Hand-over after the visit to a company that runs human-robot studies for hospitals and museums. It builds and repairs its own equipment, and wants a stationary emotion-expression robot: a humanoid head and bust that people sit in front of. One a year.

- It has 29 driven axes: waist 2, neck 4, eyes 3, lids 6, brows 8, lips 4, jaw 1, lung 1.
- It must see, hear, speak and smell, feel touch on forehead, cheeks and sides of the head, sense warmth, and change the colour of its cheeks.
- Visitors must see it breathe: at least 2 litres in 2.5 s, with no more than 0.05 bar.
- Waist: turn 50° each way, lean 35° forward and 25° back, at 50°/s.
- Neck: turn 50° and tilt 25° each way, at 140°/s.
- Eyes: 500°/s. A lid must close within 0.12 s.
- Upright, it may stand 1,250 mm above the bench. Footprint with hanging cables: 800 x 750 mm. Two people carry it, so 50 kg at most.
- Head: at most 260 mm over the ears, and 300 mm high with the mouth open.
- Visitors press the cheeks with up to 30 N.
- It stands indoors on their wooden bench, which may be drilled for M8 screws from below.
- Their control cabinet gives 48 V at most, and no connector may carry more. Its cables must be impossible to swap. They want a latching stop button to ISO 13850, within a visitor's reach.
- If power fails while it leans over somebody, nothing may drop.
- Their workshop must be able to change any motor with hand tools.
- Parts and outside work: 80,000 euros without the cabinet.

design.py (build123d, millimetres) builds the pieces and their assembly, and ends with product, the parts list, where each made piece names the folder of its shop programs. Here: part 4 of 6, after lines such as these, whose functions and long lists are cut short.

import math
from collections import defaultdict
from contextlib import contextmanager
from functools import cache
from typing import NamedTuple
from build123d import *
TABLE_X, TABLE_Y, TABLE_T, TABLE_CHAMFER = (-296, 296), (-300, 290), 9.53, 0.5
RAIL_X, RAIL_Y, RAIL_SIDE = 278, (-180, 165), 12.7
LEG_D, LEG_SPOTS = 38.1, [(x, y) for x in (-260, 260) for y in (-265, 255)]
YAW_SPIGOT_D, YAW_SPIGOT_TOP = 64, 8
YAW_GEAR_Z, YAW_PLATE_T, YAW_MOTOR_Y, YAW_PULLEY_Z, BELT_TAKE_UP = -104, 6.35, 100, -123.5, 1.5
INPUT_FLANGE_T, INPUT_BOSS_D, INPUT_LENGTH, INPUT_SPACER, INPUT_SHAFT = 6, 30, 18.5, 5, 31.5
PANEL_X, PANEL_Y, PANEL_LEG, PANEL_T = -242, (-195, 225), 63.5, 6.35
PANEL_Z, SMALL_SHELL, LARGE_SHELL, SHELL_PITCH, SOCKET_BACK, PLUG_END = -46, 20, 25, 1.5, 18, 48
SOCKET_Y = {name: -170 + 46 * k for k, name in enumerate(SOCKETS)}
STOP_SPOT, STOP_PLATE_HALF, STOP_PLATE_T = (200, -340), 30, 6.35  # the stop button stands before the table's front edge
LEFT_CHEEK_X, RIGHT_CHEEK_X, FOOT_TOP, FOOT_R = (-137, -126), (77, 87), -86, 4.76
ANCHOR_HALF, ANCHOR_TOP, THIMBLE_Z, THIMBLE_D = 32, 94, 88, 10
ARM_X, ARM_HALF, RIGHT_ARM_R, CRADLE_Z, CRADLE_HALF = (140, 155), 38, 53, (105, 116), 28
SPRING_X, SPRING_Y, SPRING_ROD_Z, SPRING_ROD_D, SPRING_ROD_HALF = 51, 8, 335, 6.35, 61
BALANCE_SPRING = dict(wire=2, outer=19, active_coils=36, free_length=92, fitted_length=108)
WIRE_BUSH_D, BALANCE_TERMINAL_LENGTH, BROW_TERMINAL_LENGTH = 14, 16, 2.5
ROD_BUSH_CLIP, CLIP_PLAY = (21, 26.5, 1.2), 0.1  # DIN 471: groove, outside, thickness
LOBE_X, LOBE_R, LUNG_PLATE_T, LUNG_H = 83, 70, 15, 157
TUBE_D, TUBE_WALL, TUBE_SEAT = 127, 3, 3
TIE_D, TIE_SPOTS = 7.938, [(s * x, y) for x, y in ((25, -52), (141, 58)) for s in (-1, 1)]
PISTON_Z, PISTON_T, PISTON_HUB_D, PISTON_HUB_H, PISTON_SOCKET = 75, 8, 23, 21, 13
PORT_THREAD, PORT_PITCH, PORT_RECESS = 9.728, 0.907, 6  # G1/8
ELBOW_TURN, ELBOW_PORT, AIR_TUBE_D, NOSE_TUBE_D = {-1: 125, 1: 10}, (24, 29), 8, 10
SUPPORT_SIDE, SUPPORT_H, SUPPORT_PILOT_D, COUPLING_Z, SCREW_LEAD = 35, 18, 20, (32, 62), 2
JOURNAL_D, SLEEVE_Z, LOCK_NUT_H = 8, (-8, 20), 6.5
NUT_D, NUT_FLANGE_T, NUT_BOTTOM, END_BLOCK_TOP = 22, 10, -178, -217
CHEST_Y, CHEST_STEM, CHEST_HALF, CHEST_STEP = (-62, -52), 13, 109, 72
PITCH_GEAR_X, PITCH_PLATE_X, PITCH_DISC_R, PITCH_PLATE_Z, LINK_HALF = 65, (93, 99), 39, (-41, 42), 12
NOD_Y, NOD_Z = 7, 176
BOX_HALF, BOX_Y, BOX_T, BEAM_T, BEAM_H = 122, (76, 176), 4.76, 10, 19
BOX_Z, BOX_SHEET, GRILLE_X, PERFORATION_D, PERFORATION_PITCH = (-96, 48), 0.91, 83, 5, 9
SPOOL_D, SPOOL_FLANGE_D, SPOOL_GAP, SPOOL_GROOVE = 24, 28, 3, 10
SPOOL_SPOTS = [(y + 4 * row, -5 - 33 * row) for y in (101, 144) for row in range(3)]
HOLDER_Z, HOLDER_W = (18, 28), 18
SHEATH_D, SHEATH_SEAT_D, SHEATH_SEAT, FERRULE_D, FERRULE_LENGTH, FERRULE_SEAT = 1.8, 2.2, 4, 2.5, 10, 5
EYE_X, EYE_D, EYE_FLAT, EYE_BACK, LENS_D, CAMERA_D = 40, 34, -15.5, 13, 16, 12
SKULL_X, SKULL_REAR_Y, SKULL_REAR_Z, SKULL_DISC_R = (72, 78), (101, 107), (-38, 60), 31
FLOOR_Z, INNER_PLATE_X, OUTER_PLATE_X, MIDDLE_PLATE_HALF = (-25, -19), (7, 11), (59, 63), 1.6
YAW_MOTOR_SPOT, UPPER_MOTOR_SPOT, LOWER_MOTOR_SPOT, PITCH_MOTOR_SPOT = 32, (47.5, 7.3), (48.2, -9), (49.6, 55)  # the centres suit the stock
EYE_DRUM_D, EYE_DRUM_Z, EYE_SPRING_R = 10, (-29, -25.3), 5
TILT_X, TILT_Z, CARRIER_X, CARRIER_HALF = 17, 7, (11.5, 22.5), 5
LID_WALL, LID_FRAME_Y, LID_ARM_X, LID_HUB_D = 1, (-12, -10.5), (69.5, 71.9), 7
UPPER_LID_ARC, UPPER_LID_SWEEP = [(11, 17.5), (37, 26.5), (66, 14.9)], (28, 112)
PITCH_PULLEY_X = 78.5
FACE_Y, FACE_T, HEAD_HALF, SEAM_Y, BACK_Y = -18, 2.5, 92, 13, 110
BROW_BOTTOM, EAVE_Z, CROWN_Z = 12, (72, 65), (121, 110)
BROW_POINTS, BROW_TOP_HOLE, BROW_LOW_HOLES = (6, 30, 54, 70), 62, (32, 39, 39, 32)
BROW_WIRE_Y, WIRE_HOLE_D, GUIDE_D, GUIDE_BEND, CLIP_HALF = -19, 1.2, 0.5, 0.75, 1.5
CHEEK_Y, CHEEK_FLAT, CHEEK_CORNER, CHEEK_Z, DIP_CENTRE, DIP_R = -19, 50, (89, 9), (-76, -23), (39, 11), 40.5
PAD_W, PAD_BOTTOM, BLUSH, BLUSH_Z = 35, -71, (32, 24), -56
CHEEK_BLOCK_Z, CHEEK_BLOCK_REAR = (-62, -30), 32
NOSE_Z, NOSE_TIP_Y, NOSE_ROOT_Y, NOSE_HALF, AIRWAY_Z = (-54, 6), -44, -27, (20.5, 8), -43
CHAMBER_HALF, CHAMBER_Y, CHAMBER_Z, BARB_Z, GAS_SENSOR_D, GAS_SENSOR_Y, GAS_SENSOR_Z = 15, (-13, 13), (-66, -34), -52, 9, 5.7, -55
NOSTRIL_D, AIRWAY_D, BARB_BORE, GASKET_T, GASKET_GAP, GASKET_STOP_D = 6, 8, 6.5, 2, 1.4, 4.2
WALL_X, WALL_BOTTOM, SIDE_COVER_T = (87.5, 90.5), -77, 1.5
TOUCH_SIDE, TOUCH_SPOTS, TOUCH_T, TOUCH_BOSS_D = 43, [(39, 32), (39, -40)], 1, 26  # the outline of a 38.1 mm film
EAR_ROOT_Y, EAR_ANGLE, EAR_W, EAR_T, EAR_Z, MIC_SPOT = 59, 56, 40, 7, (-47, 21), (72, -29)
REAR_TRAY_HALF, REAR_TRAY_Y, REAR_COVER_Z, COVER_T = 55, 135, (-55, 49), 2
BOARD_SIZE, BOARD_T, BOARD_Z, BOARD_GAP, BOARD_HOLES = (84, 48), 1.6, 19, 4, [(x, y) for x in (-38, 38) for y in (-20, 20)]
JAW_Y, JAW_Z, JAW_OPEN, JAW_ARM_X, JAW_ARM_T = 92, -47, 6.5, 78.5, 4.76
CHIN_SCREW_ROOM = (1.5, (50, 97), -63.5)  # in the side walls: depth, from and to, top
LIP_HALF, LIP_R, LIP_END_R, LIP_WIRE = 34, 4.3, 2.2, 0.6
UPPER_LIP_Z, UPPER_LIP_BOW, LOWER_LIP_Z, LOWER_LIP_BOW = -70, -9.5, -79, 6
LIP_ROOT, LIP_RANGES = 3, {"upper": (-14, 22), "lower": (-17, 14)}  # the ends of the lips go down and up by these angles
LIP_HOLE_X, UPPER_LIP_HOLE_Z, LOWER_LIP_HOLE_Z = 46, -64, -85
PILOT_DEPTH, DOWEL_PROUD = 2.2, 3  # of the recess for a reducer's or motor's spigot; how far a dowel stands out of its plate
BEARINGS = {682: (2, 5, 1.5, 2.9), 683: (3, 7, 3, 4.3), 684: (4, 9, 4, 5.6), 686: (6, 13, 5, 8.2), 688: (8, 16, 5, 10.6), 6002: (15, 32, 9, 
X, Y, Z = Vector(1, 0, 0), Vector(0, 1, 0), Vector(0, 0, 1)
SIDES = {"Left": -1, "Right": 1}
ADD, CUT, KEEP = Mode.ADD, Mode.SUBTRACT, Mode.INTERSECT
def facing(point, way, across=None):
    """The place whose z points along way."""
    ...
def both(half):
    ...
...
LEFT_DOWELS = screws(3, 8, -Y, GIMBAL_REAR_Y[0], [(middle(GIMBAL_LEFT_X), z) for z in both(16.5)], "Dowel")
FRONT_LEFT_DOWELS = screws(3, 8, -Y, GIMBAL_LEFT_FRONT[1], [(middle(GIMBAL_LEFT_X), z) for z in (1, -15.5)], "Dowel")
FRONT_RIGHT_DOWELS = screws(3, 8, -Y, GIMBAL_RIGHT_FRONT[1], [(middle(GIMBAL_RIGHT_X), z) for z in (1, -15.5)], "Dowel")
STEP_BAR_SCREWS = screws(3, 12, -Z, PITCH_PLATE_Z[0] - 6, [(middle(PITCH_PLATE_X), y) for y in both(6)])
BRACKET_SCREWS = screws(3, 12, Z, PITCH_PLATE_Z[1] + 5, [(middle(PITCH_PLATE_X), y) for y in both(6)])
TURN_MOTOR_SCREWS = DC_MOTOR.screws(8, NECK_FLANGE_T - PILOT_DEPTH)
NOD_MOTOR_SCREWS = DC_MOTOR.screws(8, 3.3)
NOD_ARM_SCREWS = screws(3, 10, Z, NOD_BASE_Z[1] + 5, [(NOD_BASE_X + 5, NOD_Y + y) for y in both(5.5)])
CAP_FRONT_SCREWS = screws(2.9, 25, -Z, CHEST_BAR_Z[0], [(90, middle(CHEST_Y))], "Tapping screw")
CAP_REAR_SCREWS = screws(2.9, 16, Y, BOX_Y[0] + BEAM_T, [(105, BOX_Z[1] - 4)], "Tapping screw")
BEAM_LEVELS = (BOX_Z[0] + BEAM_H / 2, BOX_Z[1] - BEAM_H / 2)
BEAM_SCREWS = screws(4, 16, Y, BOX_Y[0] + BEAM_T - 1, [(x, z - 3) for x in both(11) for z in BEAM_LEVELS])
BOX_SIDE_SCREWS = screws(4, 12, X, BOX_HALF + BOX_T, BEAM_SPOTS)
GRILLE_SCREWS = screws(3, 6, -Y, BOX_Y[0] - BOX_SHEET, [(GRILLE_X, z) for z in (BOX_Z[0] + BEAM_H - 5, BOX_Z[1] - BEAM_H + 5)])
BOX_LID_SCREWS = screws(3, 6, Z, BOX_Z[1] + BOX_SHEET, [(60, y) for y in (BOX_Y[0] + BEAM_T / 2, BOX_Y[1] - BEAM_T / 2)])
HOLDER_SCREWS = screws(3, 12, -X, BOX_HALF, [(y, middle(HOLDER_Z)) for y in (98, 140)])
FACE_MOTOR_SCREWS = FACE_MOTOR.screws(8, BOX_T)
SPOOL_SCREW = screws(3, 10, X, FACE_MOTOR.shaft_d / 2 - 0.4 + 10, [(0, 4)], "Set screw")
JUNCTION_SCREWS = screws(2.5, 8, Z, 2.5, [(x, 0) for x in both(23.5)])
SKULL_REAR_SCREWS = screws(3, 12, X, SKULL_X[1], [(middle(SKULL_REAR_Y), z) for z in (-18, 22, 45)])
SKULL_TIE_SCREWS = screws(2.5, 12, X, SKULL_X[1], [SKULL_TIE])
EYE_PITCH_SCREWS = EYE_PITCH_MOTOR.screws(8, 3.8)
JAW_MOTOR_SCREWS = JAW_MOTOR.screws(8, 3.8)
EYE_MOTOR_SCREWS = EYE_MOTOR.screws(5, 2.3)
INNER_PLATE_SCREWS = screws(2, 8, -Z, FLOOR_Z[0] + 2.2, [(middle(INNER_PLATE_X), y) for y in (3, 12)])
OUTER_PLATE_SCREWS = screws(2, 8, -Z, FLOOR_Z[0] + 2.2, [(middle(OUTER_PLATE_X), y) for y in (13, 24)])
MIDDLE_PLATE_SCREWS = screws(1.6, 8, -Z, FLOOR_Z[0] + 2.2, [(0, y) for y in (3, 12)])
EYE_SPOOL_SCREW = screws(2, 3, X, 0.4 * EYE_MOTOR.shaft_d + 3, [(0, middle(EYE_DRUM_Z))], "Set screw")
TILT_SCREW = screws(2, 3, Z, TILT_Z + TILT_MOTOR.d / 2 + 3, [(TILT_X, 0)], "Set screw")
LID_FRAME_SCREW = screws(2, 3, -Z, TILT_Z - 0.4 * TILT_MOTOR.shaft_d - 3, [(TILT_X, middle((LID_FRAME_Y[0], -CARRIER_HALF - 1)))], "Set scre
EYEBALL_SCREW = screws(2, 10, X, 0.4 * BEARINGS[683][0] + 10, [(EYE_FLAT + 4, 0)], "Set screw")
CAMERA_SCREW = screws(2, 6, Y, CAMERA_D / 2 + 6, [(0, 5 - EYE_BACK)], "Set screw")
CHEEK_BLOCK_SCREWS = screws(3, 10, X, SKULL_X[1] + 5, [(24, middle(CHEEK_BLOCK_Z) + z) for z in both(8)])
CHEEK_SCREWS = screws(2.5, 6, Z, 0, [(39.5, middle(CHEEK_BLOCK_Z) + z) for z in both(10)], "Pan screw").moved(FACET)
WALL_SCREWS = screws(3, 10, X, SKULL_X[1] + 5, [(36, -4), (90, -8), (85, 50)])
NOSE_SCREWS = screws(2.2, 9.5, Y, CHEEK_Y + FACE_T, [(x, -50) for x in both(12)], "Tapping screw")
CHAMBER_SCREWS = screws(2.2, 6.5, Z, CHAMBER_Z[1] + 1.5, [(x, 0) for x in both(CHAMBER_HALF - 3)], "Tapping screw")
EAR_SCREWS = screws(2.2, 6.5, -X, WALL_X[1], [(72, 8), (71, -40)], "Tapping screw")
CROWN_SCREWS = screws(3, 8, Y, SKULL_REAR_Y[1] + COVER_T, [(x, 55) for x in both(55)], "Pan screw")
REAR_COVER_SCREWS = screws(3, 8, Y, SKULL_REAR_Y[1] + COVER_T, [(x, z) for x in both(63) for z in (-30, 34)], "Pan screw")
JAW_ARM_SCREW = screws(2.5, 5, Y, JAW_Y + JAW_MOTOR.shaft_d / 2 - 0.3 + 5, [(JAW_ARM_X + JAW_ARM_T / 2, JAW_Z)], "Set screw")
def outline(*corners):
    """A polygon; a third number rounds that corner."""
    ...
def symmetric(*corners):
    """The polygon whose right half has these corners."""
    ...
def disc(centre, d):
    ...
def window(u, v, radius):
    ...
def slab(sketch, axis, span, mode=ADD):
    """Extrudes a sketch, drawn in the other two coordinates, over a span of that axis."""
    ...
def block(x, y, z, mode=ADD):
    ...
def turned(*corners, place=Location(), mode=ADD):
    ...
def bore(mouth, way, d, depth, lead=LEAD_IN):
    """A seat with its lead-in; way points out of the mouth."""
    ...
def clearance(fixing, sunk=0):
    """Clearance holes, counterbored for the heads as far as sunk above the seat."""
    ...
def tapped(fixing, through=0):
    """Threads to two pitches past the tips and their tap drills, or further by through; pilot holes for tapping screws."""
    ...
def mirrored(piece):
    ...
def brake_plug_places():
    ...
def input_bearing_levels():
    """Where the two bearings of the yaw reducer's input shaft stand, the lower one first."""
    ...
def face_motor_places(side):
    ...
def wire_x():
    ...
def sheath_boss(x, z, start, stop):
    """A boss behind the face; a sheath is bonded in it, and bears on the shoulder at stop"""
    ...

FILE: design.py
def make_cheek_plate():
    (x, y), inner = CHEEK_CORNER, CHEEK_Y + FACE_T
    shift = FACE_T * math.tan(math.radians(FACET_ANGLE / 2))
    with BuildPart() as plate:
        slab(symmetric((CHEEK_FLAT, CHEEK_Y, 6), (x, y, 2), (x, SEAM_Y)), Z, CHEEK_Z)
        slab(symmetric((CHEEK_FLAT - shift, inner, 3.5), (x - FACE_T, facet_inside(x - FACE_T)), (x - FACE_T, SEAM_Y)), Z, CHEEK_Z, CUT)
        for side in (-1, 1):
            slab(disc((side * DIP_CENTRE[0], DIP_CENTRE[1]), 2 * DIP_R), Y, (CHEEK_Y, 0), CUT)
            sheath_boss(side * LIP_HOLE_X, UPPER_LIP_HOLE_Z, inner - 1, CHEEK_Y + 5)
            for z in (UPPER_LIP_HOLE_Z, UPPER_LIP_HOLE_Z + 5):
                bore((side * LIP_HOLE_X, CHEEK_Y, z), -Y, WIRE_HOLE_D, FACE_T)
            lamp = (FACET * Pos(BLUSH_X, BLUSH_Z, 0)).position
            bore((side * lamp.X, lamp.Y - 3, lamp.Z), -Y, 3.5, 9, 0)  # for the leads of lamp and touch films
        bore((0, inner, AIRWAY_Z), Y, 10.1, FACE_T, 0)
        for dz in both(LIP_R + 0.5):
            block(both(0.8), (CHEEK_Y, inner), (UPPER_LIP_Z + dz - 0.5, UPPER_LIP_Z + dz + 0.5), CUT)
        clearance(NOSE_SCREWS)
        clearance(CHEEK_SCREWS.paired())
    return plate.part


def facet_inside(x):
    """The y of the cheek plate's inner face."""
    angle = math.radians(FACET_ANGLE)
    return CHEEK_Y + (x - CHEEK_FLAT) * math.tan(angle) + FACE_T / math.cos(angle)


def make_cheek_block():
    inner, outer = SKULL_X[1], CHEEK_CORNER[0] - FACE_T - 0.3
    with BuildPart() as corner:
        slab(outline((inner, facet_inside(inner)), (outer, facet_inside(outer)), (outer, CHEEK_BLOCK_REAR), (inner, CHEEK_BLOCK_REAR)), Z, CHEEK_BLOCK_Z)
        clearance(CHEEK_BLOCK_SCREWS, 4)
        tapped(CHEEK_SCREWS, through=4)
    return corner.part


def make_cheek_pad():
    """The white film over a cheek, with the window that its lamp glows in; x runs outward along the cheek."""
    with BuildPart() as pad:
        slab(outline((2, PAD_BOTTOM, 2), (PAD_W + 1.5, PAD_BOTTOM, 2), (PAD_W + 1.5, CHEEK_Z[1]), (14, CHEEK_Z[1]), (2, CHEEK_Z[1] - 5)), Z, (0, 1))
        with BuildSketch():
            with Locations((BLUSH_X, BLUSH_Z)):
                Ellipse(BLUSH[0] / 2, BLUSH[1] / 2)
        extrude(amount=1, mode=CUT)
    return pad.part


def make_nose():
    (bottom, top), (wide, narrow) = NOSE_Z, NOSE_HALF
    with BuildPart() as nose:
        loft([Plane.XY.offset(z) * symmetric((tip, y, radius), (half, CHEEK_Y)) for z, half, tip, y, radius in ((bottom, wide, 9.5, NOSE_TIP_Y, 6), (top, narrow, 5.5, NOSE_ROOT_Y, 2.5))])
        fillet([e for e in nose.edges().group_by(Axis.Z)[0] if e.center().Y < CHEEK_Y - 1], 2.5)
        block(both(8.5), (-31.5, CHEEK_Y), (AIRWAY_Z - 6, AIRWAY_Z + 6), CUT)
        for x in both(5):
            bore((x, -28, bottom), -Z, NOSTRIL_D, 7, 0)
        tapped(NOSE_SCREWS)
    return nose.part


def gas_sensor_places():
    return [facing((side * CHAMBER_HALF, y, GAS_SENSOR_Z), X * -side) for side in (-1, 1) for y in both(GAS_SENSOR_Y)]


def make_gas_chamber():
    front, rear = CHAMBER_Y
    with BuildPart() as chamber:
        block(both(CHAMBER_HALF), CHAMBER_Y, CHAMBER_Z)
        turned((0, 0), (7, 0), (7, front - CHEEK_Y - FACE_T), (5, front - CHEEK_Y - FACE_T), (5, front - CHEEK_Y), (0, front - CHEEK_Y), place=facing((0, front, AIRWAY_Z), -Y))
        turned((0, 0), (4.2, 0), (4.2, 8), (4.7, 8), (4.05, 12), (0, 12), place=facing((0, rear, BARB_Z), Y))  # barb for 10 x 8 tube
        block(both(CHAMBER_HALF - 2), (front + 2, rear - 2), (CHAMBER_Z[0] + 2, CHAMBER_Z[1]), CUT)
        for side in (-1, 1):
            block((side * (CHAMBER_HALF - 6), side * CHAMBER_HALF), both(3), (CHAMBER_Z[1] - 9, CHAMBER_Z[1]))
        block(both(CHAMBER_HALF), CHAMBER_Y, rim := (CHAMBER_Z[1] - GASKET_GAP, CHAMBER_Z[1]), CUT)
        for p, _ in CHAMBER_SCREWS.seats:  # the lid stops on these, with its gasket squeezed 30%
            slab(disc((p.X, p.Y), GASKET_STOP_D), Z, rim)
        bore((0, CHEEK_Y, AIRWAY_Z), -Y, AIRWAY_D, 9, 0)
        bore((0, rear + 12, BARB_Z), Y, BARB_BORE, 15, 0)
        for place in gas_sensor_places():
            bore(place.position, -Axis(place).direction, GAS_SENSOR_D + 0.2, 2, 0)
        tapped(CHAMBER_SCREWS)
    return chamber.part


def make_chamber_lid():
    with BuildPart() as lid:
        block(both(CHAMBER_HALF + 0.5), CHAMBER_Y, (CHAMBER_Z[1], CHAMBER_Z[1] + 1.5))
        clearance(CHAMBER_SCREWS)
    return lid.part


def make_chamber_gasket():
    """Closed-cell foam, at its free thickness"""
    span = (CHAMBER_Z[1] - GASKET_T, CHAMBER_Z[1])
    with BuildPart() as gasket:
        slab(window(both(CHAMBER_HALF + 1.5), (CHAMBER_Y[0] - 0.5, CHAMBER_Y[1] + 0.5), 1), Z, span)
        slab(window(both(CHAMBER_HALF / 2), (CHAMBER_Y[0] + 2.5, CHAMBER_Y[1] - 2.5), 2), Z, span, CUT)
        for p, _ in CHAMBER_SCREWS.seats:
            slab(disc((p.X, p.Y), GASKET_STOP_D + 0.2), Z, span, CUT)
    return gasket.part


def side_outline():
    return outline((SEAM_Y + 0.5, WALL_BOTTOM), (BACK_Y, WALL_BOTTOM), (BACK_Y, EAVE_Z[1] - 0.3), (SEAM_Y + 0.5, EAVE_Z[0] - 0.3))


@cache
def make_right_side_wall():
    with BuildPart() as wall:
        slab(side_outline(), X, WALL_X)
        for p, _ in WALL_SCREWS.seats:
            slab(disc((p.Y, p.Z), 10), X, (SKULL_X[1], WALL_X[0]))
        for y, z in TOUCH_SPOTS:
            block((WALL_X[1] - 1, WALL_X[1]), (y - TOUCH_SIDE / 2 - 0.5, y + TOUCH_SIDE / 2 + 0.5), (z - TOUCH_SIDE / 2 - 0.5, z + TOUCH_SIDE / 2 + 0.5), CUT)
            slab(window((y + TOUCH_SIDE / 2 - 1, y + TOUCH_SIDE / 2 + 4), (z - 4, z + 4), 1), X, WALL_X, CUT)  # for the sensor's tail
        for y, z in [MIC_SPOT, *[(p.Y, p.Z) for p, _ in EAR_SCREWS.seats]]:
            slab(disc((y, z), 5.5), X, WALL_X, CUT)
        depth, along, top = CHIN_SCREW_ROOM
        block((WALL_X[0], WALL_X[0] + depth), along, (WALL_BOTTOM, top), CUT)
        clearance(WALL_SCREWS, 8)
    return wall.part


def make_left_side_wall():
    return mirrored(make_right_side_wall())


def make_side_cover():
    with BuildPart() as cover:
        slab(side_outline(), X, (WALL_X[1], HEAD_HALF))
        slab(disc(MIC_SPOT, 3.4), X, (WALL_X[1], HEAD_HALF), CUT)
        clearance(EAR_SCREWS)
    return cover.part


def make_cover_clip():
    with BuildPart() as clip:
        slab(outline((-12, -3, 1), (4, -3), (12, -1, 0.8), (12, 1, 0.8), (4, 3), (-12, 3, 1)), Z, (0, 2.5))
    return clip.part


@cache
def make_right_ear():
    bottom, top = EAR_Z
    with BuildPart() as ear:
        shell = outline((-1, bottom), (25, bottom, 4), (27, -22, 12), (EAR_W, -9, 12), (EAR_W, top, 14), (14, top, 14), (-1, top - 9, 3))
        extrude(EAR_FACE * shell, -EAR_T)
        fillet(ear.faces().sort_by(Axis(EAR_FACE))[-1].edges(), 1.5)
        slab(outline((HEAD_HALF, EAR_ROOT_Y + 2), (HEAD_HALF + 9, EAR_ROOT_Y + 17), (HEAD_HALF, EAR_ROOT_Y + 19)), Z, (bottom + 2, top - 8))
        block((60, HEAD_HALF), (40, 110), (bottom - 5, top + 5), CUT)
        with BuildSketch(Plane(EAR_FACE)):
            with Locations((25, 1)):
                Ellipse(6.5, 13)
            with Locations((17, -15)):
                RectangleRounded(8, 12, 1.5)
        extrude(amount=-3, mode=CUT)
        bore((HEAD_HALF, *MIC_SPOT), -X, 6.2, 3.5, 0)
        bore((EAR_FACE * Pos(12, MIC_SPOT[1], 0)).position, Axis(EAR_FACE).direction, 2.5, 6, 0)
        tapped(EAR_SCREWS)
    return ear.part


def make_left_ear():
    return mirrored(make_right_ear())


def crown_section(y, eave, crown, wall=0):
    with BuildSketch(Plane.XZ.offset(-y)) as section:
        with BuildLine():
            arc = ThreePointArc((1.3 * wall - HEAD_HALF, eave), (0, crown - wall), (HEAD_HALF - 1.3 * wall, eave))
            Line(arc @ 0, arc @ 1)
        make_face()
    return section.sketch


def make_crown():
    gable = SKULL_REAR_Y[1]
    with BuildPart() as crown:
        loft([crown_section(y, eave, top) for y, eave, top in zip((SEAM_Y + 0.8, BACK_Y), EAVE_Z, CROWN_Z)])
        loft([crown_section(y, eave - 0.5, top, COVER_T) for y, eave, top in zip((SEAM_Y, gable), EAVE_Z, CROWN_Z)], mode=CUT)
        block(both(WALL_X[0] - 0.5), (gable, gable + COVER_T), (REAR_COVER_Z[1] + 0.5, EAVE_Z[1] + 2))
        clearance(CROWN_SCREWS)
    return crown.part


def make_rear_cover():
    """A tray over the board, open below for the cables"""
    wall, (bottom, top) = SKULL_REAR_Y[1], REAR_COVER_Z
    with BuildPart() as cover:
        block(both(WALL_X[0] - 0.5), (wall, wall + COVER_T), (bottom + 5, top))
        slab(symmetric((REAR_TRAY_HALF + 2, wall + 1), (REAR_TRAY_HALF - 6, REAR_TRAY_Y, 8)), Z, (bottom + 5, top))
        slab(symmetric((REAR_TRAY_HALF + 0.5, wall - 1), (REAR_TRAY_HALF - 7.6, REAR_TRAY_Y - COVER_T, 6)), Z, (bottom, top - COVER_T), CUT)
        clearance(REAR_COVER_SCREWS)
    return cover.part


def make_sensor_board():
    """Buffers the four gas sensors and feeds the thermistor and the microphones"""
    with BuildPart() as board:
        block(both(BOARD_SIZE[0] / 2), both(BOARD_SIZE[1] / 2), (0, BOARD_T))
        for spot in BOARD_HOLES:
            slab(disc(spot, 2.7), Z, (0, BOARD_T), CUT)
    return board.part


# Every copy: its place, the body that it moves with, and its step in the order of assembly

places, bodies, joins, benches = defaultdict(list), defaultdict(list), [], [[]]
joints, couples, drives, springs, cables, bends = [], [], [], [], [], []


def spot(link, *point):
    return [round(c, 3) for c in (link * Pos(*point)).position]


def heading(link, way):
    return [round(c, 4) for c in (link * Pos(way)).position - link.position]


def new_copy(piece, body, place):
    places[piece].append(place)
    name = f"{piece}-{len(places[piece])}"
    bodies[body].append(name)
    return name


def step(names, way=None, travel=40, **how):
    benches[-1].append({"put": names, **({"from": [round(c, 4) for c in way], "travel": travel} if way else {}), **how})


def put(piece, body, place, way=None, travel=40, held=None, **how):
    """Fits one copy from that way; held: (the copy that it is joined to, how)."""
    name = new_copy(piece, body, place)
    step([name], way, travel, **how)
    if held:
        joins.append([name, *held])
    return name


def put_unit(place, way, travel, *parts):
    """Fits the parts (piece, body) of one bought unit together."""
    names = [new_copy(piece, body, place) for piece, body in parts]
    step(names, way, travel)
    return names


def fasten(fixing, body, link):
    by_way = defaultdict(list)
    for place, (_, way) in zip(fixing.places(), fixing.seats):
        by_way[tuple(heading(link, way))].append(new_copy(fixing.name(), body, link * place))
    for way, names in by_way.items():
        step(names, way, fixing.length + 2)


@contextmanager
def aside(name, way, travel):
    """What is fitted inside is built on the bench first, and then goes in as one."""
    benches.append([])
    yield
    built = benches.pop()
    benches[-1].append({"group": name, "steps": built})
    step(["@" + name], way, travel)


def press_bearing(size, housing, body, shaft_body, place, way, travel=12):
    """The bearing stands on place and goes into its seat from that way; gives the inner ring."""
    outer, inner = put_unit(place, way, travel, (f"Bearing {size} outer ring", body), (f"Bearing {size} inner ring", shaft_body))
    joins.append([outer, housing, "press"])
    return inner


def press_on_shaft(size, shaft, body, shaft_body, place, way, travel):
    """The bearing stands on place and goes on to its shaft from that way; gives the outer ring."""
    outer, inner = put_unit(place, way, travel, (f"Bearing {size} outer ring", body), (f"Bearing {size} inner ring", shaft_body))
    joins.append([inner, shaft, "press"])
    return outer


def put_motor(piece, body, rotor, place, way, travel, turn=0):
    """A motor's case and shaft; the shaft turns as the body rotor."""
    names = [new_copy(piece, body, place), new_copy(piece + " shaft", rotor, place * Rot(0, 0, turn))]
    step(names, way, travel)
    return names


def put_reducer(size, fixed, moving, rotor, place, way, travel):
    names = put_unit(place, way, travel, (f"Circular spline {size}", fixed), (f"Flexspline {size}", moving), (f"Wave generator {size}", rotor))
    gear = {32: GEAR_32, 17: GEAR_17, 14: GEAR_14, 11: GEAR_11}[size]
    fasten(gear.end_screw(), rotor, place)
    return names


def put_pulley(piece, pulley, body, place, travel):
    """It slides on along its own axis, and its set screw holds it."""
    name = put(piece, body, place, Axis(place).direction, travel)
    fasten(pulley.set_screw(), body, place)
    return name


def put_dowels(dowels, host):
    for place in dowels.places():
        put("Dowel", "gimbal", NECK * place * Pos(0, 0, DOWEL_PROUD - dowels.length), Axis(place).direction, dowels.length, (host, "press"))


def hinge(name, on, moves, place, span=None, **more):
    joints.append({"name": name, "type": "hinge", "on": on, "moves": moves, "at": spot(place, 0, 0, 0), "axis": heading(place, Z), **({"range": span} if span else {}), **more})


def drive(joint, motor, rated, peak, speed, **more):
    drives.append({"joint": joint, "by": motor, "rated": rated, "peak": peak, "speed": speed, **more})


def strain_wave_axis(name, on, moves, place, motor, gear, *rating, **more):
    """A motor in line with a 100:1 unit."""
    hinge(name, on, moves, place, RANGES[name])
    hinge(name + " rotor", on, name + " rotor", place)
    couples.append({"follows": name + " rotor", "drive": name, "ratio": -100, "between": [gear[2], gear[1]], "unit": True})
    drive(name, motor, *rating, **more)


def put_home_sensor(joint, body, link, piece="Home sensor"):
    place, _ = HOME_SENSORS[joint]
    put(piece, body, link * place, heading(link * place, Z), 6)


def put_belt(piece, body, first, second):
    """first, second: the places of its two pulleys."""
    return put(piece, body, facing(first.position, Axis(first).direction, second.position - first.position), in_place="wound")


def cable(d, finish, *legs):
    """legs: (body, link, points); three more numbers in a point give its direction."""
    marks = [(body, Vector(spot(link, *p[:3])), Vector(heading(link, Vector(p[3:]))) if len(p) > 3 else None) for body, link, points in legs for p in points]
    through = []
    for k, (body, here, way) in enumerate(marks):
        way = way or sum(((b[1] - a[1]).normalized() / (b[1] - a[1]).length for a, b in zip(marks[max(k - 1, 0) : k + 1], marks[max(k - 1, 0) + 1 : k + 2])), Vector())
        through.append([body, list(here), [round(c, 3) for c in way.normalized()]])
    cables.append({"d": d, "finish": finish, "through": through})


def sided(place, side):
    """The like place on the other side, for a piece that is symmetric about its own z."""
    at, way = place.position, Axis(place).direction
    return place if side > 0 else facing((-at.X, at.Y, at.Z), (-way.X, way.Y, way.Z))


def build_stand():
    put("Table plate", "stand", TABLE)
    put_home_sensor("waist yaw", "stand", TABLE)
    for x, y in LEG_SPOTS:
        put("Leg", "stand", TABLE * Pos(x, y, 0), X * math.copysign(1, x), 80)
    fasten(LEG_SCREWS, "stand", TABLE)
    put("Socket panel", "stand", TABLE, -X, 90)
    fasten(PANEL_SCREWS, "stand", TABLE)
    for side in (-1, 1):
        put("Table rail", "stand", TABLE * Pos((side - 1) * RAIL_X, 0, 0), X * side, 30)
    fasten(RAIL_SCREWS.paired(), "stand", TABLE)
    for name, y in SOCKET_Y.items():
        for part in ("socket", "plug"):
            put(f"{name} {part}", "stand", TABLE * facing((PANEL_X, y, PANEL_Z), -X), -X, 50)
    put("Stop plate", "stand", TABLE, -Y, 40)
    fasten(STOP_PLATE_SCREWS, "stand", TABLE)
    put("Stop button", "stand", TABLE * Pos(*STOP_SPOT, -TABLE_T), Z, 45)
    fasten(STOP_POSTS["waist yaw"], "stand", TABLE)
    put("Earth lug", "stand", TABLE * EARTH_AT, X, 10)
    fasten(EARTH_SCREW, "stand", TABLE)
    housing = put("Yaw housing", "stand", TABLE, -Z, 30)
    fasten(YAW_HOUSING_SCREWS, "stand", TABLE)
    gear_at, motor_at = TABLE * YAW_GEAR_AT, TABLE * YAW_MOTOR_AT
    with aside("yaw gear", -Z, 125):
        _, flexspline = put_unit(gear_at, None, 0, ("Circular spline 25", "stand"), ("Flexspline 25", "waist"))
        shaft = put("Yaw shaft", "waist", TABLE, Z, 10)
        fasten(GEAR_25.output, "waist", gear_at)
        with aside("yaw input", -Z, 35):  # the wave generator lies on the anvil, out of its cup, while the bearings are pressed on by their inner rings
            generator = put("Wave generator 25", "waist yaw input", gear_at)
            lower, upper = input_bearing_levels()
            rings = [press_on_shaft(6801, generator, "stand", "waist yaw input", gear_at * Pos(0, 0, upper), -Z, 35)]
            put("Input spacer", "stand", gear_at * Pos(0, 0, upper - INPUT_SPACER), -Z, 30)
            rings.append(press_on_shaft(6801, generator, "stand", "waist yaw input", gear_at * Pos(0, 0, lower), -Z, 25))
            cover = put("Input housing", "stand", gear_at, -Z, 35)
            joins.extend([ring, cover, "glue"] for ring in rings)  # an H7 seat with medium-strength retaining compound, so that no press acts through the balls
    with aside("yaw motor", -Z, 100):
        put("Yaw motor plate", "stand", TABLE)
        motor = put_motor("Waist yaw motor", "stand", "waist yaw rotor", motor_at, Z, 30)
        fasten(YAW_MOTOR_SCREWS, "stand", motor_at)
    fasten(GEAR_25.mount, "stand", gear_at)
    wheel_at, pinion_at = (TABLE * facing((0, y, YAW_PULLEY_Z), -Z) for y in (0, YAW_MOTOR_Y))
    wheel = put_pulley("Yaw wheel", YAW_WHEEL, "waist yaw input", wheel_at, 20)
    pinion = put_pulley("Yaw pinion", YAW_PINION, "waist yaw rotor", pinion_at, 20)
    belt = put_belt("Yaw belt", "stand", wheel_at, pinion_at)
    put("Belt guard", "stand", TABLE, -Z, 25)
    fasten(GUARD_SCREWS, "stand", TABLE)
    joins.append([press_bearing(6808, housing, "stand", "waist", TABLE * Pos(0, 0, YAW_SPIGOT_TOP - BEARINGS[6808][2]), Z, 45), shaft, "press"])
    hinge("waist yaw", "stand", "waist", gear_at, RANGES["waist yaw"])
    hinge("waist yaw input", "stand", "waist yaw input", gear_at)
    hinge("waist yaw rotor", "stand", "waist yaw rotor", gear_at * Pos(0, YAW_MOTOR_Y, 0))
    couples.append({"follows": "waist yaw input", "drive": "waist yaw", "ratio": -100, "between": [generator, flexspline], "unit": True})
    couples.append({"follows": "waist yaw rotor", "drive": "waist yaw input", "between": [pinion, wheel], "belt": belt})
    drive("waist yaw", motor, 22, 50, 60)


def build_waist():
    put("Waist base", "waist", WAIST, Z, 45)
    put("Clamp ring", "waist", WAIST, Z, 10)
    fasten(BASE_SCREWS, "waist", WAIST)
    put("Right cheek", "waist", WAIST, Z, 50)
    fasten(RIGHT_FOOT_SCREWS, "waist", WAIST)
    motor_at, gear_at = WAIST * WAIST_MOTOR_AT, WAIST * WAIST_GEAR_AT
    motor = put_motor("Waist pitch motor", "waist", "waist pitch rotor", motor_at, -X, 50)
    benches[-1][-1]["put"] = motor + [new_copy(piece, "waist", motor_at) for piece in ("Waist brake", "Waist encoder")] + [new_copy("Brake plug", "waist", motor_at * place) for place in brake_plug_places()]
    fasten(WAIST_MOTOR_SCREWS, "waist", motor_at)
    put("Waist bridge", "waist", WAIST, Z, 30)
    fasten(RIGHT_BRIDGE_SCREWS, "waist", WAIST)
    put("Wire anchor", "waist", WAIST, Z, 10)
    fasten(ANCHOR_SCREWS, "waist", WAIST)
    for side in (-1, 1):
        put("Rope thimble", "waist", WAIST * facing((side * ANCHOR_HALF, SPRING_Y, THIMBLE_Z), X * side), Z, 15)
    fasten(THIMBLE_SCREWS, "waist", WAIST)
    put("Waist adapter", "waist", gear_at, X, 45)
    gear = put_reducer(32, "waist", "trunk", "waist pitch rotor", gear_at, X, 30)
    fasten(GEAR_32.mount, "waist", gear_at)
    with aside("left cheek", -X, 60):
        cheek = put("Left cheek", "waist", WAIST)
        put_home_sensor("waist pitch", "waist", WAIST)
        fasten(STOP_POSTS["waist pitch"], "waist", WAIST)
    fasten(LEFT_FOOT_SCREWS, "waist", WAIST)
    fasten(LEFT_BRIDGE_SCREWS, "waist", WAIST)
    pivot_at = WAIST * facing((LEFT_CHEEK_X[0], 0, 0), X)
    race = press_bearing(6002, cheek, "waist", "trunk", pivot_at, -X)
    put("Right arm", "trunk", WAIST, X, 10)
    fasten(GEAR_32.output, "trunk", gear_at)
    with aside("left arm", -X, 20):
        arm = put("Left arm", "trunk", WAIST)
        joins.append([race, put("Waist pivot", "trunk", pivot_at, X, 20, (arm, "press")), "press"])
    with aside("spine", Z, 20):
        plate = put("Cradle plate", "trunk", WAIST)
        for x in both(SPRING_X):
            put("Wire bush", "trunk", WAIST * Pos(x, SPRING_Y, CRADLE_Z[0]), -Z, 15, (plate, "press"))
        spine = put("Spine", "trunk", WAIST, Z, 10)
        fasten(SPINE_SCREWS, "trunk", WAIST)
    fasten(CRADLE_SCREWS.paired(), "trunk", WAIST)
    rod_at = WAIST * facing((0, SPRING_Y, SPRING_ROD_Z), X)
    put("Spring rod", "trunk", rod_at, X, 100, (spine, "glue"))
    for fixing in SPRING_ROD_SCREWS:
        fasten(fixing, "trunk", rod_at)
    for x in both(SPRING_X):
        top = SPRING_ROD_Z - SPRING_ROD_D / 2
        foot = top - BALANCE_SPRING["fitted_length"]
        spring = put("Balance spring", "trunk", WAIST * Pos(x, SPRING_Y, foot), Y, 40)
        put("Balance wire terminal", "trunk", WAIST * Pos(x, SPRING_Y, foot), Y, 40)
        springs.append({"copy": spring, "from": ["trunk", spot(WAIST, x, SPRING_Y, top)], "to": ["trunk", spot(WAIST, x, SPRING_Y, foot)]})
        cable(1, "steel", ("trunk", WAIST, [(x, SPRING_Y, foot - BALANCE_TERMINAL_LENGTH), (x, SPRING_Y, CRADLE_Z[1] + 4, 0, 0, -1), (x, SPRING_Y, CRADLE_Z[0], 0, 0, -1)]), ("waist", WAIST, [(x, SPRING_Y, THIMBLE_Z + THIMBLE_D / 2 - 0.5)]))
    put("Air tee", "trunk", WAIST * TEE_AT, Y, 30)
    fasten(TEE_SCREW, "trunk", WAIST)
    put("Cable comb", "trunk", WAIST, Y, 15)
    fasten(COMB_SCREWS, "trunk", WAIST)
    strain_wave_axis("waist pitch", "waist", "trunk", gear_at, motor, gear, 85, 120, 60, brake=True)


def elbow_at(side):
    return LUNG * Pos(side * LOBE_X, 0, LUNG_H + LUNG_PLATE_T) * Rot(0, 0, ELBOW_TURN[side])


def build_lung():
    motor_at = LUNG * LUNG_MOTOR_AT
    with aside("lung", -Y, 120):
        lower = put("Lower lung plate", "trunk", LUNG)
        for piece, x in zip(("Short bush", "Long bush"), both(LOBE_X)):
            bush = put(piece, "trunk", LUNG * Pos(x, 0, 0), Z, 45, (lower, "press"))
            put("Circlip", "trunk", LUNG * Pos(x, 0, -LUNG_PLATE_T - CLIP_PLAY - ROD_BUSH_CLIP[2]), -Z, 30, (bush, "snap"))
        put("Screw frame", "trunk", LUNG, -Z, 10)
        put_unit(LUNG, Z, 15, ("Support block", "trunk"), ("Support sleeve", "lung screw"))
        fasten(SUPPORT_SCREWS, "trunk", LUNG)
        with aside("ball screw", -Z, 290):
            screw, nut = put_unit(LUNG, None, 0, ("Ball screw", "lung screw"), ("Ball nut", "pistons"))
            put("Crossbar", "pistons", LUNG, -Z, 70)
            fasten(NUT_SCREWS, "pistons", LUNG)
        put("Lock nut", "lung screw", LUNG * Pos(0, 0, SLEEVE_Z[1]), Z, 30)
        with aside("end block", -Z, 25):
            end = put("End block", "trunk", LUNG)
            race = press_bearing(686, end, "trunk", "lung screw", LUNG * Pos(0, 0, END_BLOCK_TOP - BEARINGS[686][2]), Z)
        fasten(END_BLOCK_SCREWS, "trunk", LUNG)
        coupling = put("Coupling", "lung screw", LUNG, Z, 20, (screw, "clamp"))
        with aside("lung motor", Z, 70):
            put("Motor stand", "trunk", LUNG)
            motor = put_motor("DC motor", "trunk", "lung screw", motor_at, Z, 20)
            fasten(LUNG_MOTOR_SCREWS, "trunk", motor_at)
        fasten(STAND_FOOT_SCREWS, "trunk", LUNG)
        put_home_sensor("lung", "trunk", LUNG)
        joins.extend([[race, screw, "press"], [coupling, motor[1], "clamp"]])
        for name, side in SIDES.items():
            axis = LUNG * Pos(side * LOBE_X, 0, 0)
            with aside(name + " piston", Z, 160):
                piston = put("Piston", "pistons", axis * Pos(0, 0, PISTON_Z))
                put("Piston ring", "pistons", axis * Pos(0, 0, PISTON_Z + PISTON_T / 2), Z, 20)
                put("Piston rod", "pistons", axis, -Z, 20, (piston, "glue"))  # retaining compound seals the way past the screw
                fasten(PISTON_SCREWS.on(side), "pistons", LUNG)
            fasten(ROD_SCREWS.on(side), "pistons", LUNG)
            put("Cylinder", "trunk", axis, Z, 170)
        for x, y in TIE_SPOTS:
            put("Tie rod", "trunk", LUNG * Pos(x, y, 0), Z, 170)
        fasten(LOWER_TIE_SCREWS, "trunk", LUNG)
        with aside("lung top", Z, 15):
            put("Upper lung plate", "trunk", LUNG)
            for side in (-1, 1):
                put("Cylinder seal", "trunk", LUNG * Pos(side * LOBE_X, 0, LUNG_H + TUBE_SEAT + 0.75), -Z, 10)
                joins.append([*put_unit(elbow_at(side), Z, 12, ("Elbow nipple", "trunk"), ("Elbow body", "trunk")), "press"])
        fasten(UPPER_TIE_SCREWS, "trunk", LUNG)
        put("Chest foot", "trunk", NECK, Z, 10)
        fasten(FOOT_SCREWS, "trunk", NECK)
    fasten(STAND_SCREWS, "trunk", WAIST)
    stroke = [END_BLOCK_TOP - NUT_BOTTOM, LUNG_H + PORT_RECESS - PISTON_Z - PISTON_HUB_H - PISTON_SCREWS.d]
    joints.append({"name": "lung", "type": "slide", "on": "trunk", "moves": "pistons", "at": spot(LUNG, 0, 0, 0), "axis": [0, 0, 1], "range": stroke})
    hinge("lung screw", "trunk", "lung screw", LUNG)
    couples.append({"follows": "lung screw", "drive": "lung", "ratio": -360 / SCREW_LEAD, "between": [screw, nut], "unit": True})
    # The motor's 0.085 N m give 240 N. Steady breathing asks 115 N for 0.05 bar, 60 to 90 N for the rings, and 11 N of weight
    drive("lung", motor, 240, 495, 50)


def put_pivot(host, body, point, way):
    return put("Neck pivot", body, NECK * facing(point, way), way, 15, (host, "press"))

def build_neck():
    put("Neck post", "trunk", NECK, Y, 20)
    with aside("neck", Z, 110):
        put("Roll plate", "trunk", NECK)
        motor_at, gear_at = NECK * ROLL_MOTOR_AT, NECK * ROLL_GEAR_AT
        motor = put_motor("DC motor", "trunk", "neck roll rotor", motor_at, Y, 20)
        fasten(ROLL_MOTOR_SCREWS, "trunk", motor_at)
        gear = put_reducer(17, "trunk", "gimbal", "neck roll rotor", gear_at, -Y, 15)
        fasten(ROLL_MOUNT_SCREWS, "trunk", gear_at)
        strain_wave_axis("neck roll", "trunk", "gimbal", gear_at, motor, gear, 6, 15, 160)
        with aside("gimbal rear", -Y, 10):
            rear = put("Gimbal rear", "gimbal", NECK)
            for dowels in (RIGHT_DOWELS, LEFT_DOWELS):
                put_dowels(dowels, rear)
        fasten(ROLL_OUTPUT_SCREWS, "gimbal", gear_at)
        with aside("gimbal right", X, 15):
            put_dowels(FRONT_RIGHT_DOWELS, put("Gimbal right", "gimbal", NECK))
        fasten(GIMBAL_RIGHT_SCREWS, "gimbal", NECK)
        motor_at, gear_at = NECK * PITCH_MOTOR_AT, NECK * PITCH_GEAR_AT
        motor = put_motor("AC motor", "gimbal", "lower neck pitch rotor", motor_at, -X, 40)
        fasten(PITCH_MOTOR_SCREWS, "gimbal", motor_at)
        put("Pitch adapter", "gimbal", gear_at, X, 30)
        gear = put_reducer(17, "gimbal", "neck", "lower neck pitch rotor", gear_at, X, 15)
        fasten(GEAR_17.mount, "gimbal", gear_at)
        strain_wave_axis("lower neck pitch", "gimbal", "neck", gear_at, motor, gear, 11, 20, 160)
        with aside("gimbal left", -Y, 15):
            left = put("Gimbal left", "gimbal", NECK)
            pitch_pivot = put_pivot(left, "gimbal", (-PITCH_PLATE_X[0], 0, 0), -X)
            put_dowels(FRONT_LEFT_DOWELS, left)
            with aside("left pitch plate", -X, 10):  # pressed on by the bearing's inner ring, with the pivot's back on the anvil
                plate = put("Left pitch plate", "neck", NECK)
                joins.append([press_bearing(688, plate, "neck", "gimbal", NECK * facing((-PITCH_PLATE_X[0], 0, 0), -X), X), pitch_pivot, "press"])
                fasten(STOP_POSTS["lower neck pitch"], "neck", NECK)
            put_home_sensor("lower neck pitch", "gimbal", NECK)
        fasten(GIMBAL_LEFT_SCREWS, "gimbal", NECK)
        with aside("gimbal front", -Y, 25):
            front = put("Gimbal front", "gimbal", NECK)
            roll_pivot = put_pivot(front, "gimbal", (0, CHEST_Y[1], 0), -Y)
            with aside("chest plate", -Y, 15):  # pressed on in the same way
                plate = put("Chest plate", "trunk", NECK)
                joins.append([press_bearing(688, plate, "trunk", "gimbal", NECK * facing((0, CHEST_Y[1], 0), -Y), Y), roll_pivot, "press"])
                fasten(STOP_POSTS["neck roll"], "trunk", NECK)
            put_home_sensor("neck roll", "gimbal", NECK)
        fasten(FRONT_LEFT_SCREWS, "gimbal", NECK)
        fasten(FRONT_RIGHT_SCREWS, "gimbal", NECK)
        put("Right pitch plate", "neck", NECK, X, 10)
        fasten(GEAR_17.output, "neck", gear_at)
        put("Step bar", "neck", NECK, -Z, 20)
        fasten(STEP_BAR_SCREWS.paired(), "neck", NECK)
        for turn in (0, 180):
            put("Neck bracket", "neck", NECK * Rot(0, 0, turn), Z, 10)
        fasten(BRACKET_SCREWS.paired(), "neck", NECK)
        motor_at, gear_at = NECK * TURN_MOTOR_AT, NECK * TURN_GEAR_AT
        with aside("neck motor", -Y, 60):
            put("Neck flange", "neck", motor_at)
            motor = put_motor("DC motor", "neck", "neck yaw rotor", motor_at * Rot(0, 0, -90), -Z, 20, 90)
            fasten(TURN_MOTOR_SCREWS, "neck", motor_at)
        gear = put_reducer(14, "neck", "nape", "neck yaw rotor", gear_at, Z, 15)
        put("Yaw stop ring", "neck", gear_at, Z, 15)
        fasten(GEAR_14.mount, "neck", gear_at)
        strain_wave_axis("neck yaw", "neck", "nape", gear_at, motor, gear, 5, 12, 160)
        with aside("nod bracket", Z, 15):
            put("Nod bracket", "nape", NECK)
            fasten(STOP_POSTS["neck yaw"], "nape", NECK)
        fasten(GEAR_14.output, "nape", gear_at)
        put_home_sensor("neck yaw", "nape", NECK)
        motor_at, gear_at = NECK * NOD_MOTOR_AT, NECK * NOD_GEAR_AT
        motor = put_motor("DC motor", "nape", "upper neck pitch rotor", motor_at, -X, 25, -90)
        fasten(NOD_MOTOR_SCREWS, "nape", motor_at)
        gear = put_reducer(11, "nape", "head", "upper neck pitch rotor", gear_at, X, 15)
        fasten(GEAR_11.mount, "nape", gear_at)
        strain_wave_axis("upper neck pitch", "nape", "head", gear_at, motor, gear, 5, 11, 160)
    fasten(POST_SCREWS, "trunk", NECK)
    fasten(CHEST_SCREWS, "trunk", NECK)  # the plate has centred itself on the roll pivot, within the play of these screws and its foot's


def pull_names(name):
    """The six wires that one side of the box pulls."""
    return [f"{name.lower()} brow {k + 1}" for k in range(len(BROW_POINTS))] + [f"{name.lower()} {lip} lip" for lip in ("upper", "lower")]


def build_motor_box():
    motors = {}
    with aside("motor box", Y, 110):
        put("Lower beam", "trunk", NECK)
        for x in (-2 * GRILLE_X, 0):
            put("Grille", "trunk", NECK * Pos(x, 0, 0), -Y, 10)
        put("Upper beam", "trunk", NECK, Y, 10)
        fasten(GRILLE_SCREWS.paired(), "trunk", NECK)
        for name, side in SIDES.items():
            with aside(name + " motor bank", X * side, 75):
                put("Box side", "trunk", NECK * Pos((side - 1) * (BOX_HALF + BOX_T / 2), 0, 0))
                holder = put(name + " sheath holder", "trunk", NECK, X * side, 10)
                fasten(HOLDER_SCREWS.on(side), "trunk", NECK)
                for y, _ in SPOOL_SPOTS:
                    put("Sheath ferrule", "trunk", NECK * Pos(side * wire_x(), y + SPOOL_D / 2, HOLDER_Z[1] - FERRULE_SEAT), Z, 8, (holder, "glue"))
                for k, (pull, place) in enumerate(zip(pull_names(name), face_motor_places(side))):
                    turn = 180 * (k < 3)
                    motors[pull] = put_motor("Face motor", "trunk", pull + " spool", NECK * place, X * -side, 25, turn)
                    fasten(FACE_MOTOR_SCREWS, "trunk", NECK * place)
                    spool_at = NECK * place * Pos(0, 0, BOX_T + SPOOL_GAP) * Rot(0, 0, turn)
                    put("Spool", pull + " spool", spool_at, X * side, 15)
                    fasten(SPOOL_SCREW, pull + " spool", spool_at)
                    hinge(pull + " spool", "trunk", pull + " spool", NECK * place)
        fasten(BOX_SIDE_SCREWS._replace(seats=BOX_SIDE_SCREWS.seats[:2]).paired(), "trunk", NECK)
    fasten(BEAM_SCREWS, "trunk", NECK)
    for name in SIDES:
        put(name + " shoulder cap", "trunk", NECK, Z, 30)
    fasten(CAP_FRONT_SCREWS.paired(), "trunk", NECK)
    fasten(CAP_REAR_SCREWS.paired(), "trunk", NECK)
    put("Rear beam", "trunk", NECK, Y, 15)
    with aside("junction beam", Y, 35):
        put("Rear beam", "trunk", NECK * Pos(0, 0, BEAM_LEVELS[0] - BEAM_LEVELS[1]))
        put("Junction block", "trunk", NECK * BOX_JUNCTION_AT, -Y, 10)
        fasten(JUNCTION_SCREWS, "trunk", NECK * BOX_JUNCTION_AT)
    fasten(BOX_SIDE_SCREWS._replace(seats=BOX_SIDE_SCREWS.seats[2:]).paired(), "trunk", NECK)
    put("Box lid", "trunk", NECK, Z, 40)
    fasten(BOX_LID_SCREWS.paired(), "trunk", NECK)
    return motors


def lid_drive(joint, body, motor, motor_at, wheel, wheel_at, belt):
    """The motor's pulley and the belt of one lid."""
    pulley_at = motor_at * Pos(0, 0, LID_PULLEY_GAP)
    pulley = put_pulley("Lid pulley", LID_PULLEY, joint + " rotor", pulley_at, 10)
    hinge(joint + " rotor", body, joint + " rotor", facing(motor_at.position, X))
    couples.append({"follows": joint + " rotor", "drive": joint, "between": [pulley, wheel], "belt": put_belt(belt, body, wheel_at, pulley_at)})
    drive(joint, motor, 0.05, 0.15, 900)


def build_eye(name, side, floor):
    eye, centre = f"{name.lower()} eye", HEAD * Pos(side * EYE_X, 0, 0)
    races = [press_bearing(683, floor, "cradle", eye, centre * Pos(0, 0, z), way) for z, way in ((FLOOR_Z[0], -Z), (middle(FLOOR_Z), Z))]
    motor_at = HEAD * sided(EYE_YAW_AT, side)
    motor = put_motor("Eye motor", "cradle", eye + " spool", motor_at, Z, 12)
    fasten(EYE_MOTOR_SCREWS, "cradle", motor_at)
    put("Eye spool", eye + " spool", centre * Pos(0, YAW_MOTOR_SPOT, 0), -Z, 8)
    fasten(EYE_SPOOL_SCREW, eye + " spool", centre * Pos(0, YAW_MOTOR_SPOT, 0))
    pivot = put("Eye pivot", eye, centre, -Z, 20)
    joins.extend([race, pivot, "press"] for race in races)
    put("Eye spacer", eye, centre * Pos(0, 0, FLOOR_Z[1]), Z, 15)
    spring = put("Eye spring", "cradle", centre, Z, 18)
    springs.append({"copy": spring, "from": ["cradle", spot(centre, 0, EYE_SPRING_R, FLOOR_Z[1] - 2.5)], "to": [eye, spot(centre, 0, -EYE_SPRING_R, EYE_FLAT + 2.5)]})
    with aside(eye, Z, 12):
        put("Eyeball", eye, ball_at := centre * facing((0, 0, 0), -Y))
        put("Camera", eye, ball_at, -Y, 40)
        fasten(CAMERA_SCREW, eye, ball_at)
    fasten(EYEBALL_SCREW, eye, ball_at)
    wire = (EYE_DRUM_D / 2 + 0.3, middle(EYE_DRUM_Z))
    cable(0.5, "steel", (eye + " spool", centre, [(wire[0], YAW_MOTOR_SPOT, wire[1])]), (eye, centre, [(wire[0], 0, wire[1])]))
    hinge(eye + " yaw", "cradle", eye, centre, [-40, 40])
    hinge(eye + " spool", "cradle", eye + " spool", centre * Pos(0, YAW_MOTOR_SPOT, 0))
    couples.append({"follows": eye + " spool", "drive": eye + " yaw", "ratio": 1, "cable": True})
    drive(eye + " yaw", motor, 0.08, 0.15, 600)


def build_upper_lid(name, side, middle_plate):
    upper, tilt, out = f"{name.lower()} upper lid", f"{name.lower()} lid tilt", X * side
    inner_race = press_bearing(682, middle_plate, "cradle", upper, HEAD * facing((side * MIDDLE_PLATE_HALF, 0, 0), -out), out, 5)
    with aside(upper, out, 10):
        plate = put(name + " inner plate", "cradle", HEAD)
        motor_at = HEAD * sided(UPPER_MOTOR_AT, side)
        motor = put_motor("Eye motor", "cradle", upper + " rotor", motor_at, out, 12)
        fasten(EYE_MOTOR_SCREWS, "cradle", motor_at)
        race = press_bearing(683, plate, "cradle", upper, HEAD * facing((side * INNER_PLATE_X[1], 0, 0), -out), out)
        shaft = put("Lid shaft", upper, HEAD * facing((side * INNER_PLATE_X[1], 0, 0), out), out, 12, (race, "press"))
        joins.append([inner_race, shaft, "press"])
        wheel_at = HEAD * facing((side * (INNER_PLATE_X[1] - LID_PULLEY_GAP), 0, 0), -out)
        wheel = put("Upper lid wheel", upper, wheel_at, -out, 10, (shaft, "glue"))
        lid_drive(upper, "cradle", motor, motor_at, wheel, wheel_at, "Upper lid belt")
        put("Lid carrier", upper, HEAD * Rot(0, 0, 90 - 90 * side), out, 12, (shaft, "press"))
        tilt_at = HEAD * facing((side * TILT_X, -CARRIER_HALF, TILT_Z), -Y)
        motor = put_motor("Tilt motor", upper, tilt, tilt_at, -Y, 45, -90)  # the shaft's flat looks down
        fasten(TILT_SCREW.on(side), upper, HEAD)
        frame = put(name + " lid frame", tilt, HEAD, -Y, 10)
        fasten(LID_FRAME_SCREW.on(side), tilt, HEAD)
        lid = put(name + " upper lid", tilt, HEAD, (0, -0.6, 0.8), 30, (frame, "glue"))
        put("Lash", tilt, HEAD * Pos((side - 1) * UPPER_LID_ARC[1][0], 0, 0), -Y, 10, (lid, "glue"))
    hinge(upper, "cradle", upper, HEAD * facing((side * INNER_PLATE_X[1], 0, 0), X), [-25, 55])
    hinge(tilt, upper, tilt, tilt_at * Rot(90 - 90 * side, 0, 0), [-15, 15])
    drive(tilt, motor, 0.025, 0.06, 300)


def build_lower_lid(name, side):
    lower, out = f"{name.lower()} lower lid", X * side
    with aside(lower, out, 45):
        plate = put(name + " outer plate", "cradle", HEAD)
        motor_at = HEAD * sided(LOWER_MOTOR_AT, side)
        motor = put_motor("Eye motor", "cradle", lower + " rotor", motor_at, -out, 12)
        fasten(EYE_MOTOR_SCREWS, "cradle", motor_at)
        trunnion = put("Trunnion", "cradle", HEAD * facing((side * SKULL_X[0], 0, 0), out), out, 8, (plate, "press"))
        wheel_at = HEAD * facing((side * (OUTER_PLATE_X[0] + LID_PULLEY_GAP), 0, 0), out)
        with aside(lower + " arm", out, 25):
            arm = put(name + " lid arm", lower, HEAD)
            wheel = put("Lower lid wheel", lower, wheel_at, -out, 10, (arm, "glue"))
        lid_drive(lower, "cradle", motor, motor_at, wheel, wheel_at, "Lower lid belt")
    fasten(OUTER_PLATE_SCREWS.on(side), "cradle", HEAD)
    put(name + " lower lid", lower, HEAD, -Y, 25, (arm, "glue"))
    hinge(lower, "cradle", lower, HEAD * facing((side * LID_ARM_X[0], 0, 0), X), [-20, 5])
    return trunnion


def build_skull():
    pitch_at, races, shafts = {side: HEAD * sided(EYE_PITCH_AT, side) for side in (-1, 1)}, {}, {}
    with aside("right skull plate", X, 15):
        plate = put("Right skull plate", "head", HEAD)
        races[1] = press_bearing(684, plate, "head", "cradle", HEAD * facing((SKULL_X[0], 0, 0), X), -X)
        pin_at = HEAD * facing((SKULL_X[1], JAW_Y, JAW_Z), X)
        race = press_bearing(683, plate, "head", "jaw", pin_at * Pos(0, 0, -BEARINGS[683][2]), X)
        put("Jaw pin", "jaw", JAW * facing((SKULL_X[1], JAW_Y, JAW_Z), X), -X, 15, (race, "press"))
        shafts[1] = put_motor("Eye pitch actuator", "head", "eye pitch rotor", pitch_at[1], -X, 18)
        fasten(EYE_PITCH_SCREWS, "head", pitch_at[1])
    fasten(GEAR_11.output, "head", NECK * NOD_GEAR_AT)
    with aside("skull rear", Y, 25):
        plate = put("Skull rear", "head", HEAD)
        put("Lamp inverter", "head", HEAD * INVERTER_AT, -Y, 10, (plate, "glue"))
    fasten(SKULL_REAR_SCREWS, "head", HEAD)
    put("Skull tie", "head", HEAD, Z, 15)
    fasten(SKULL_TIE_SCREWS, "head", HEAD)
    with aside("eye unit", -X, 20):
        floor = put("Eye floor", "cradle", HEAD)
        for name, side in SIDES.items():
            build_eye(name, side, floor)
        with aside("upper lids", Z, 45):
            plate = put("Middle plate", "cradle", HEAD)
            for name, side in SIDES.items():
                build_upper_lid(name, side, plate)
        for fixing in (MIDDLE_PLATE_SCREWS, INNER_PLATE_SCREWS.paired()):
            fasten(fixing, "cradle", HEAD)
        trunnions = {side: build_lower_lid(name, side) for name, side in SIDES.items()}
    with aside("nod arm", -X, 55):
        nod_pivot = put_pivot(put("Nod arm", "nape", NECK), "nape", (-SKULL_X[0], NOD_Y, NOD_Z), -X)
        fasten(STOP_POSTS["upper neck pitch"], "nape", NECK)
        with aside("left skull plate", -X, 15):  # pressed on by the bearing's inner ring, with the pivot's back on the anvil
            plate = put("Left skull plate", "head", HEAD)
            races[-1] = press_bearing(684, plate, "head", "cradle", HEAD * facing((-SKULL_X[0], 0, 0), -X), X)
            joins.append([press_bearing(688, plate, "head", "nape", HEAD * facing((-SKULL_X[0], *HEAD_AXIS), -X), X), nod_pivot, "press"])
        put_home_sensor("upper neck pitch", "nape", NECK, "Short-range home sensor")  # blind to the chin behind the slot
        shafts[-1] = put_motor("Eye encoder", "head", "eye encoder rotor", pitch_at[-1], X, 18)
        fasten(EYE_PITCH_SCREWS, "head", pitch_at[-1])
    fasten(SKULL_REAR_SCREWS.on(-1), "head", HEAD)
    fasten(SKULL_TIE_SCREWS.on(-1), "head", HEAD)
    fasten(NOD_ARM_SCREWS, "nape", NECK)  # from above, before the jaw motor covers them
    jaw_motor = put_motor("Jaw motor", "head", "jaw", HEAD * JAW_MOTOR_AT, X, 15, -JAW_OPEN)
    fasten(JAW_MOTOR_SCREWS, "head", HEAD * JAW_MOTOR_AT)
    hinge("eye pitch", "head", "cradle", HEAD * facing((0, 0, 0), X), [-30, 30])
    for side, rotor in ((1, "eye pitch rotor"), (-1, "eye encoder rotor")):
        wheel_at, pinion_at = (HEAD * facing((side * PITCH_PULLEY_X, *centre), X * side) for centre in ((0, 0), PITCH_MOTOR_SPOT))
        wheel = put("Pitch wheel", "cradle", wheel_at, X * side, 12, (trunnions[side], "glue"))
        pinion = put_pulley("Pitch pulley", PITCH_PULLEY, rotor, pinion_at, 12)
        joins.append([races[side], trunnions[side], "press"])
        hinge(rotor, "head", rotor, facing(pinion_at.position, X))
        couples.append({"follows": rotor, "drive": "eye pitch", "between": [pinion, wheel], "belt": put_belt("Pitch belt", "head", wheel_at, pinion_at)})
    drive("eye pitch", shafts[1], 0.19, 0.45, 600)
    for side in (-1, 1):
        put("Jaw arm", "jaw", JAW * Pos((side - 1) * (JAW_ARM_X + JAW_ARM_T / 2), 0, 0), X * side, 10)
        fasten(JAW_ARM_SCREW.on(side), "jaw", JAW)
    hinge("jaw", "head", "jaw", HEAD * facing((0, JAW_Y, JAW_Z), X), [-JAW_OPEN, 10 - JAW_OPEN])
    drive("jaw", jaw_motor, 0.3, 0.6, 120)


def put_lip(lip, body, link, plate, y, z, bow):
    """A lip is tied at its middle, and each end has a ferrule for its wire.

    A link joins the two ferrules of a corner: the upper wire lifts the corner, the lower one draws it down, and both
    together widen the mouth."""
    centre, ferrules = link * Pos(0, y - LIP_R, z), []
    spring = put(lip.capitalize() + " lip spring", body, centre, -Y, 12)
    tie = put("Lip tie", body, centre, held=(spring, "tie"), in_place="tied")
    joins.append([tie, plate, "tie"])
    for name, side in SIDES.items():
        pull = f"{name.lower()} {lip} lip"
        ferrule = put("Lip ferrule", pull, centre * facing((side * LIP_HALF, 0, bow), X * side), X * side, 5)
        other = {f"{name.lower()} lower lip": LIP_RANGES["lower"][0]} if bow < 0 else {f"{name.lower()} upper lip": LIP_RANGES["upper"][1]}
        hinge(pull, body, pull, centre * facing((side * LIP_ROOT, 0, 0), Y * -side), LIP_RANGES[lip], flexes=spring, after=other)
        ferrules.append(ferrule)
    joins.append([ferrule, spring, "solder"])
    return spring, ferrules
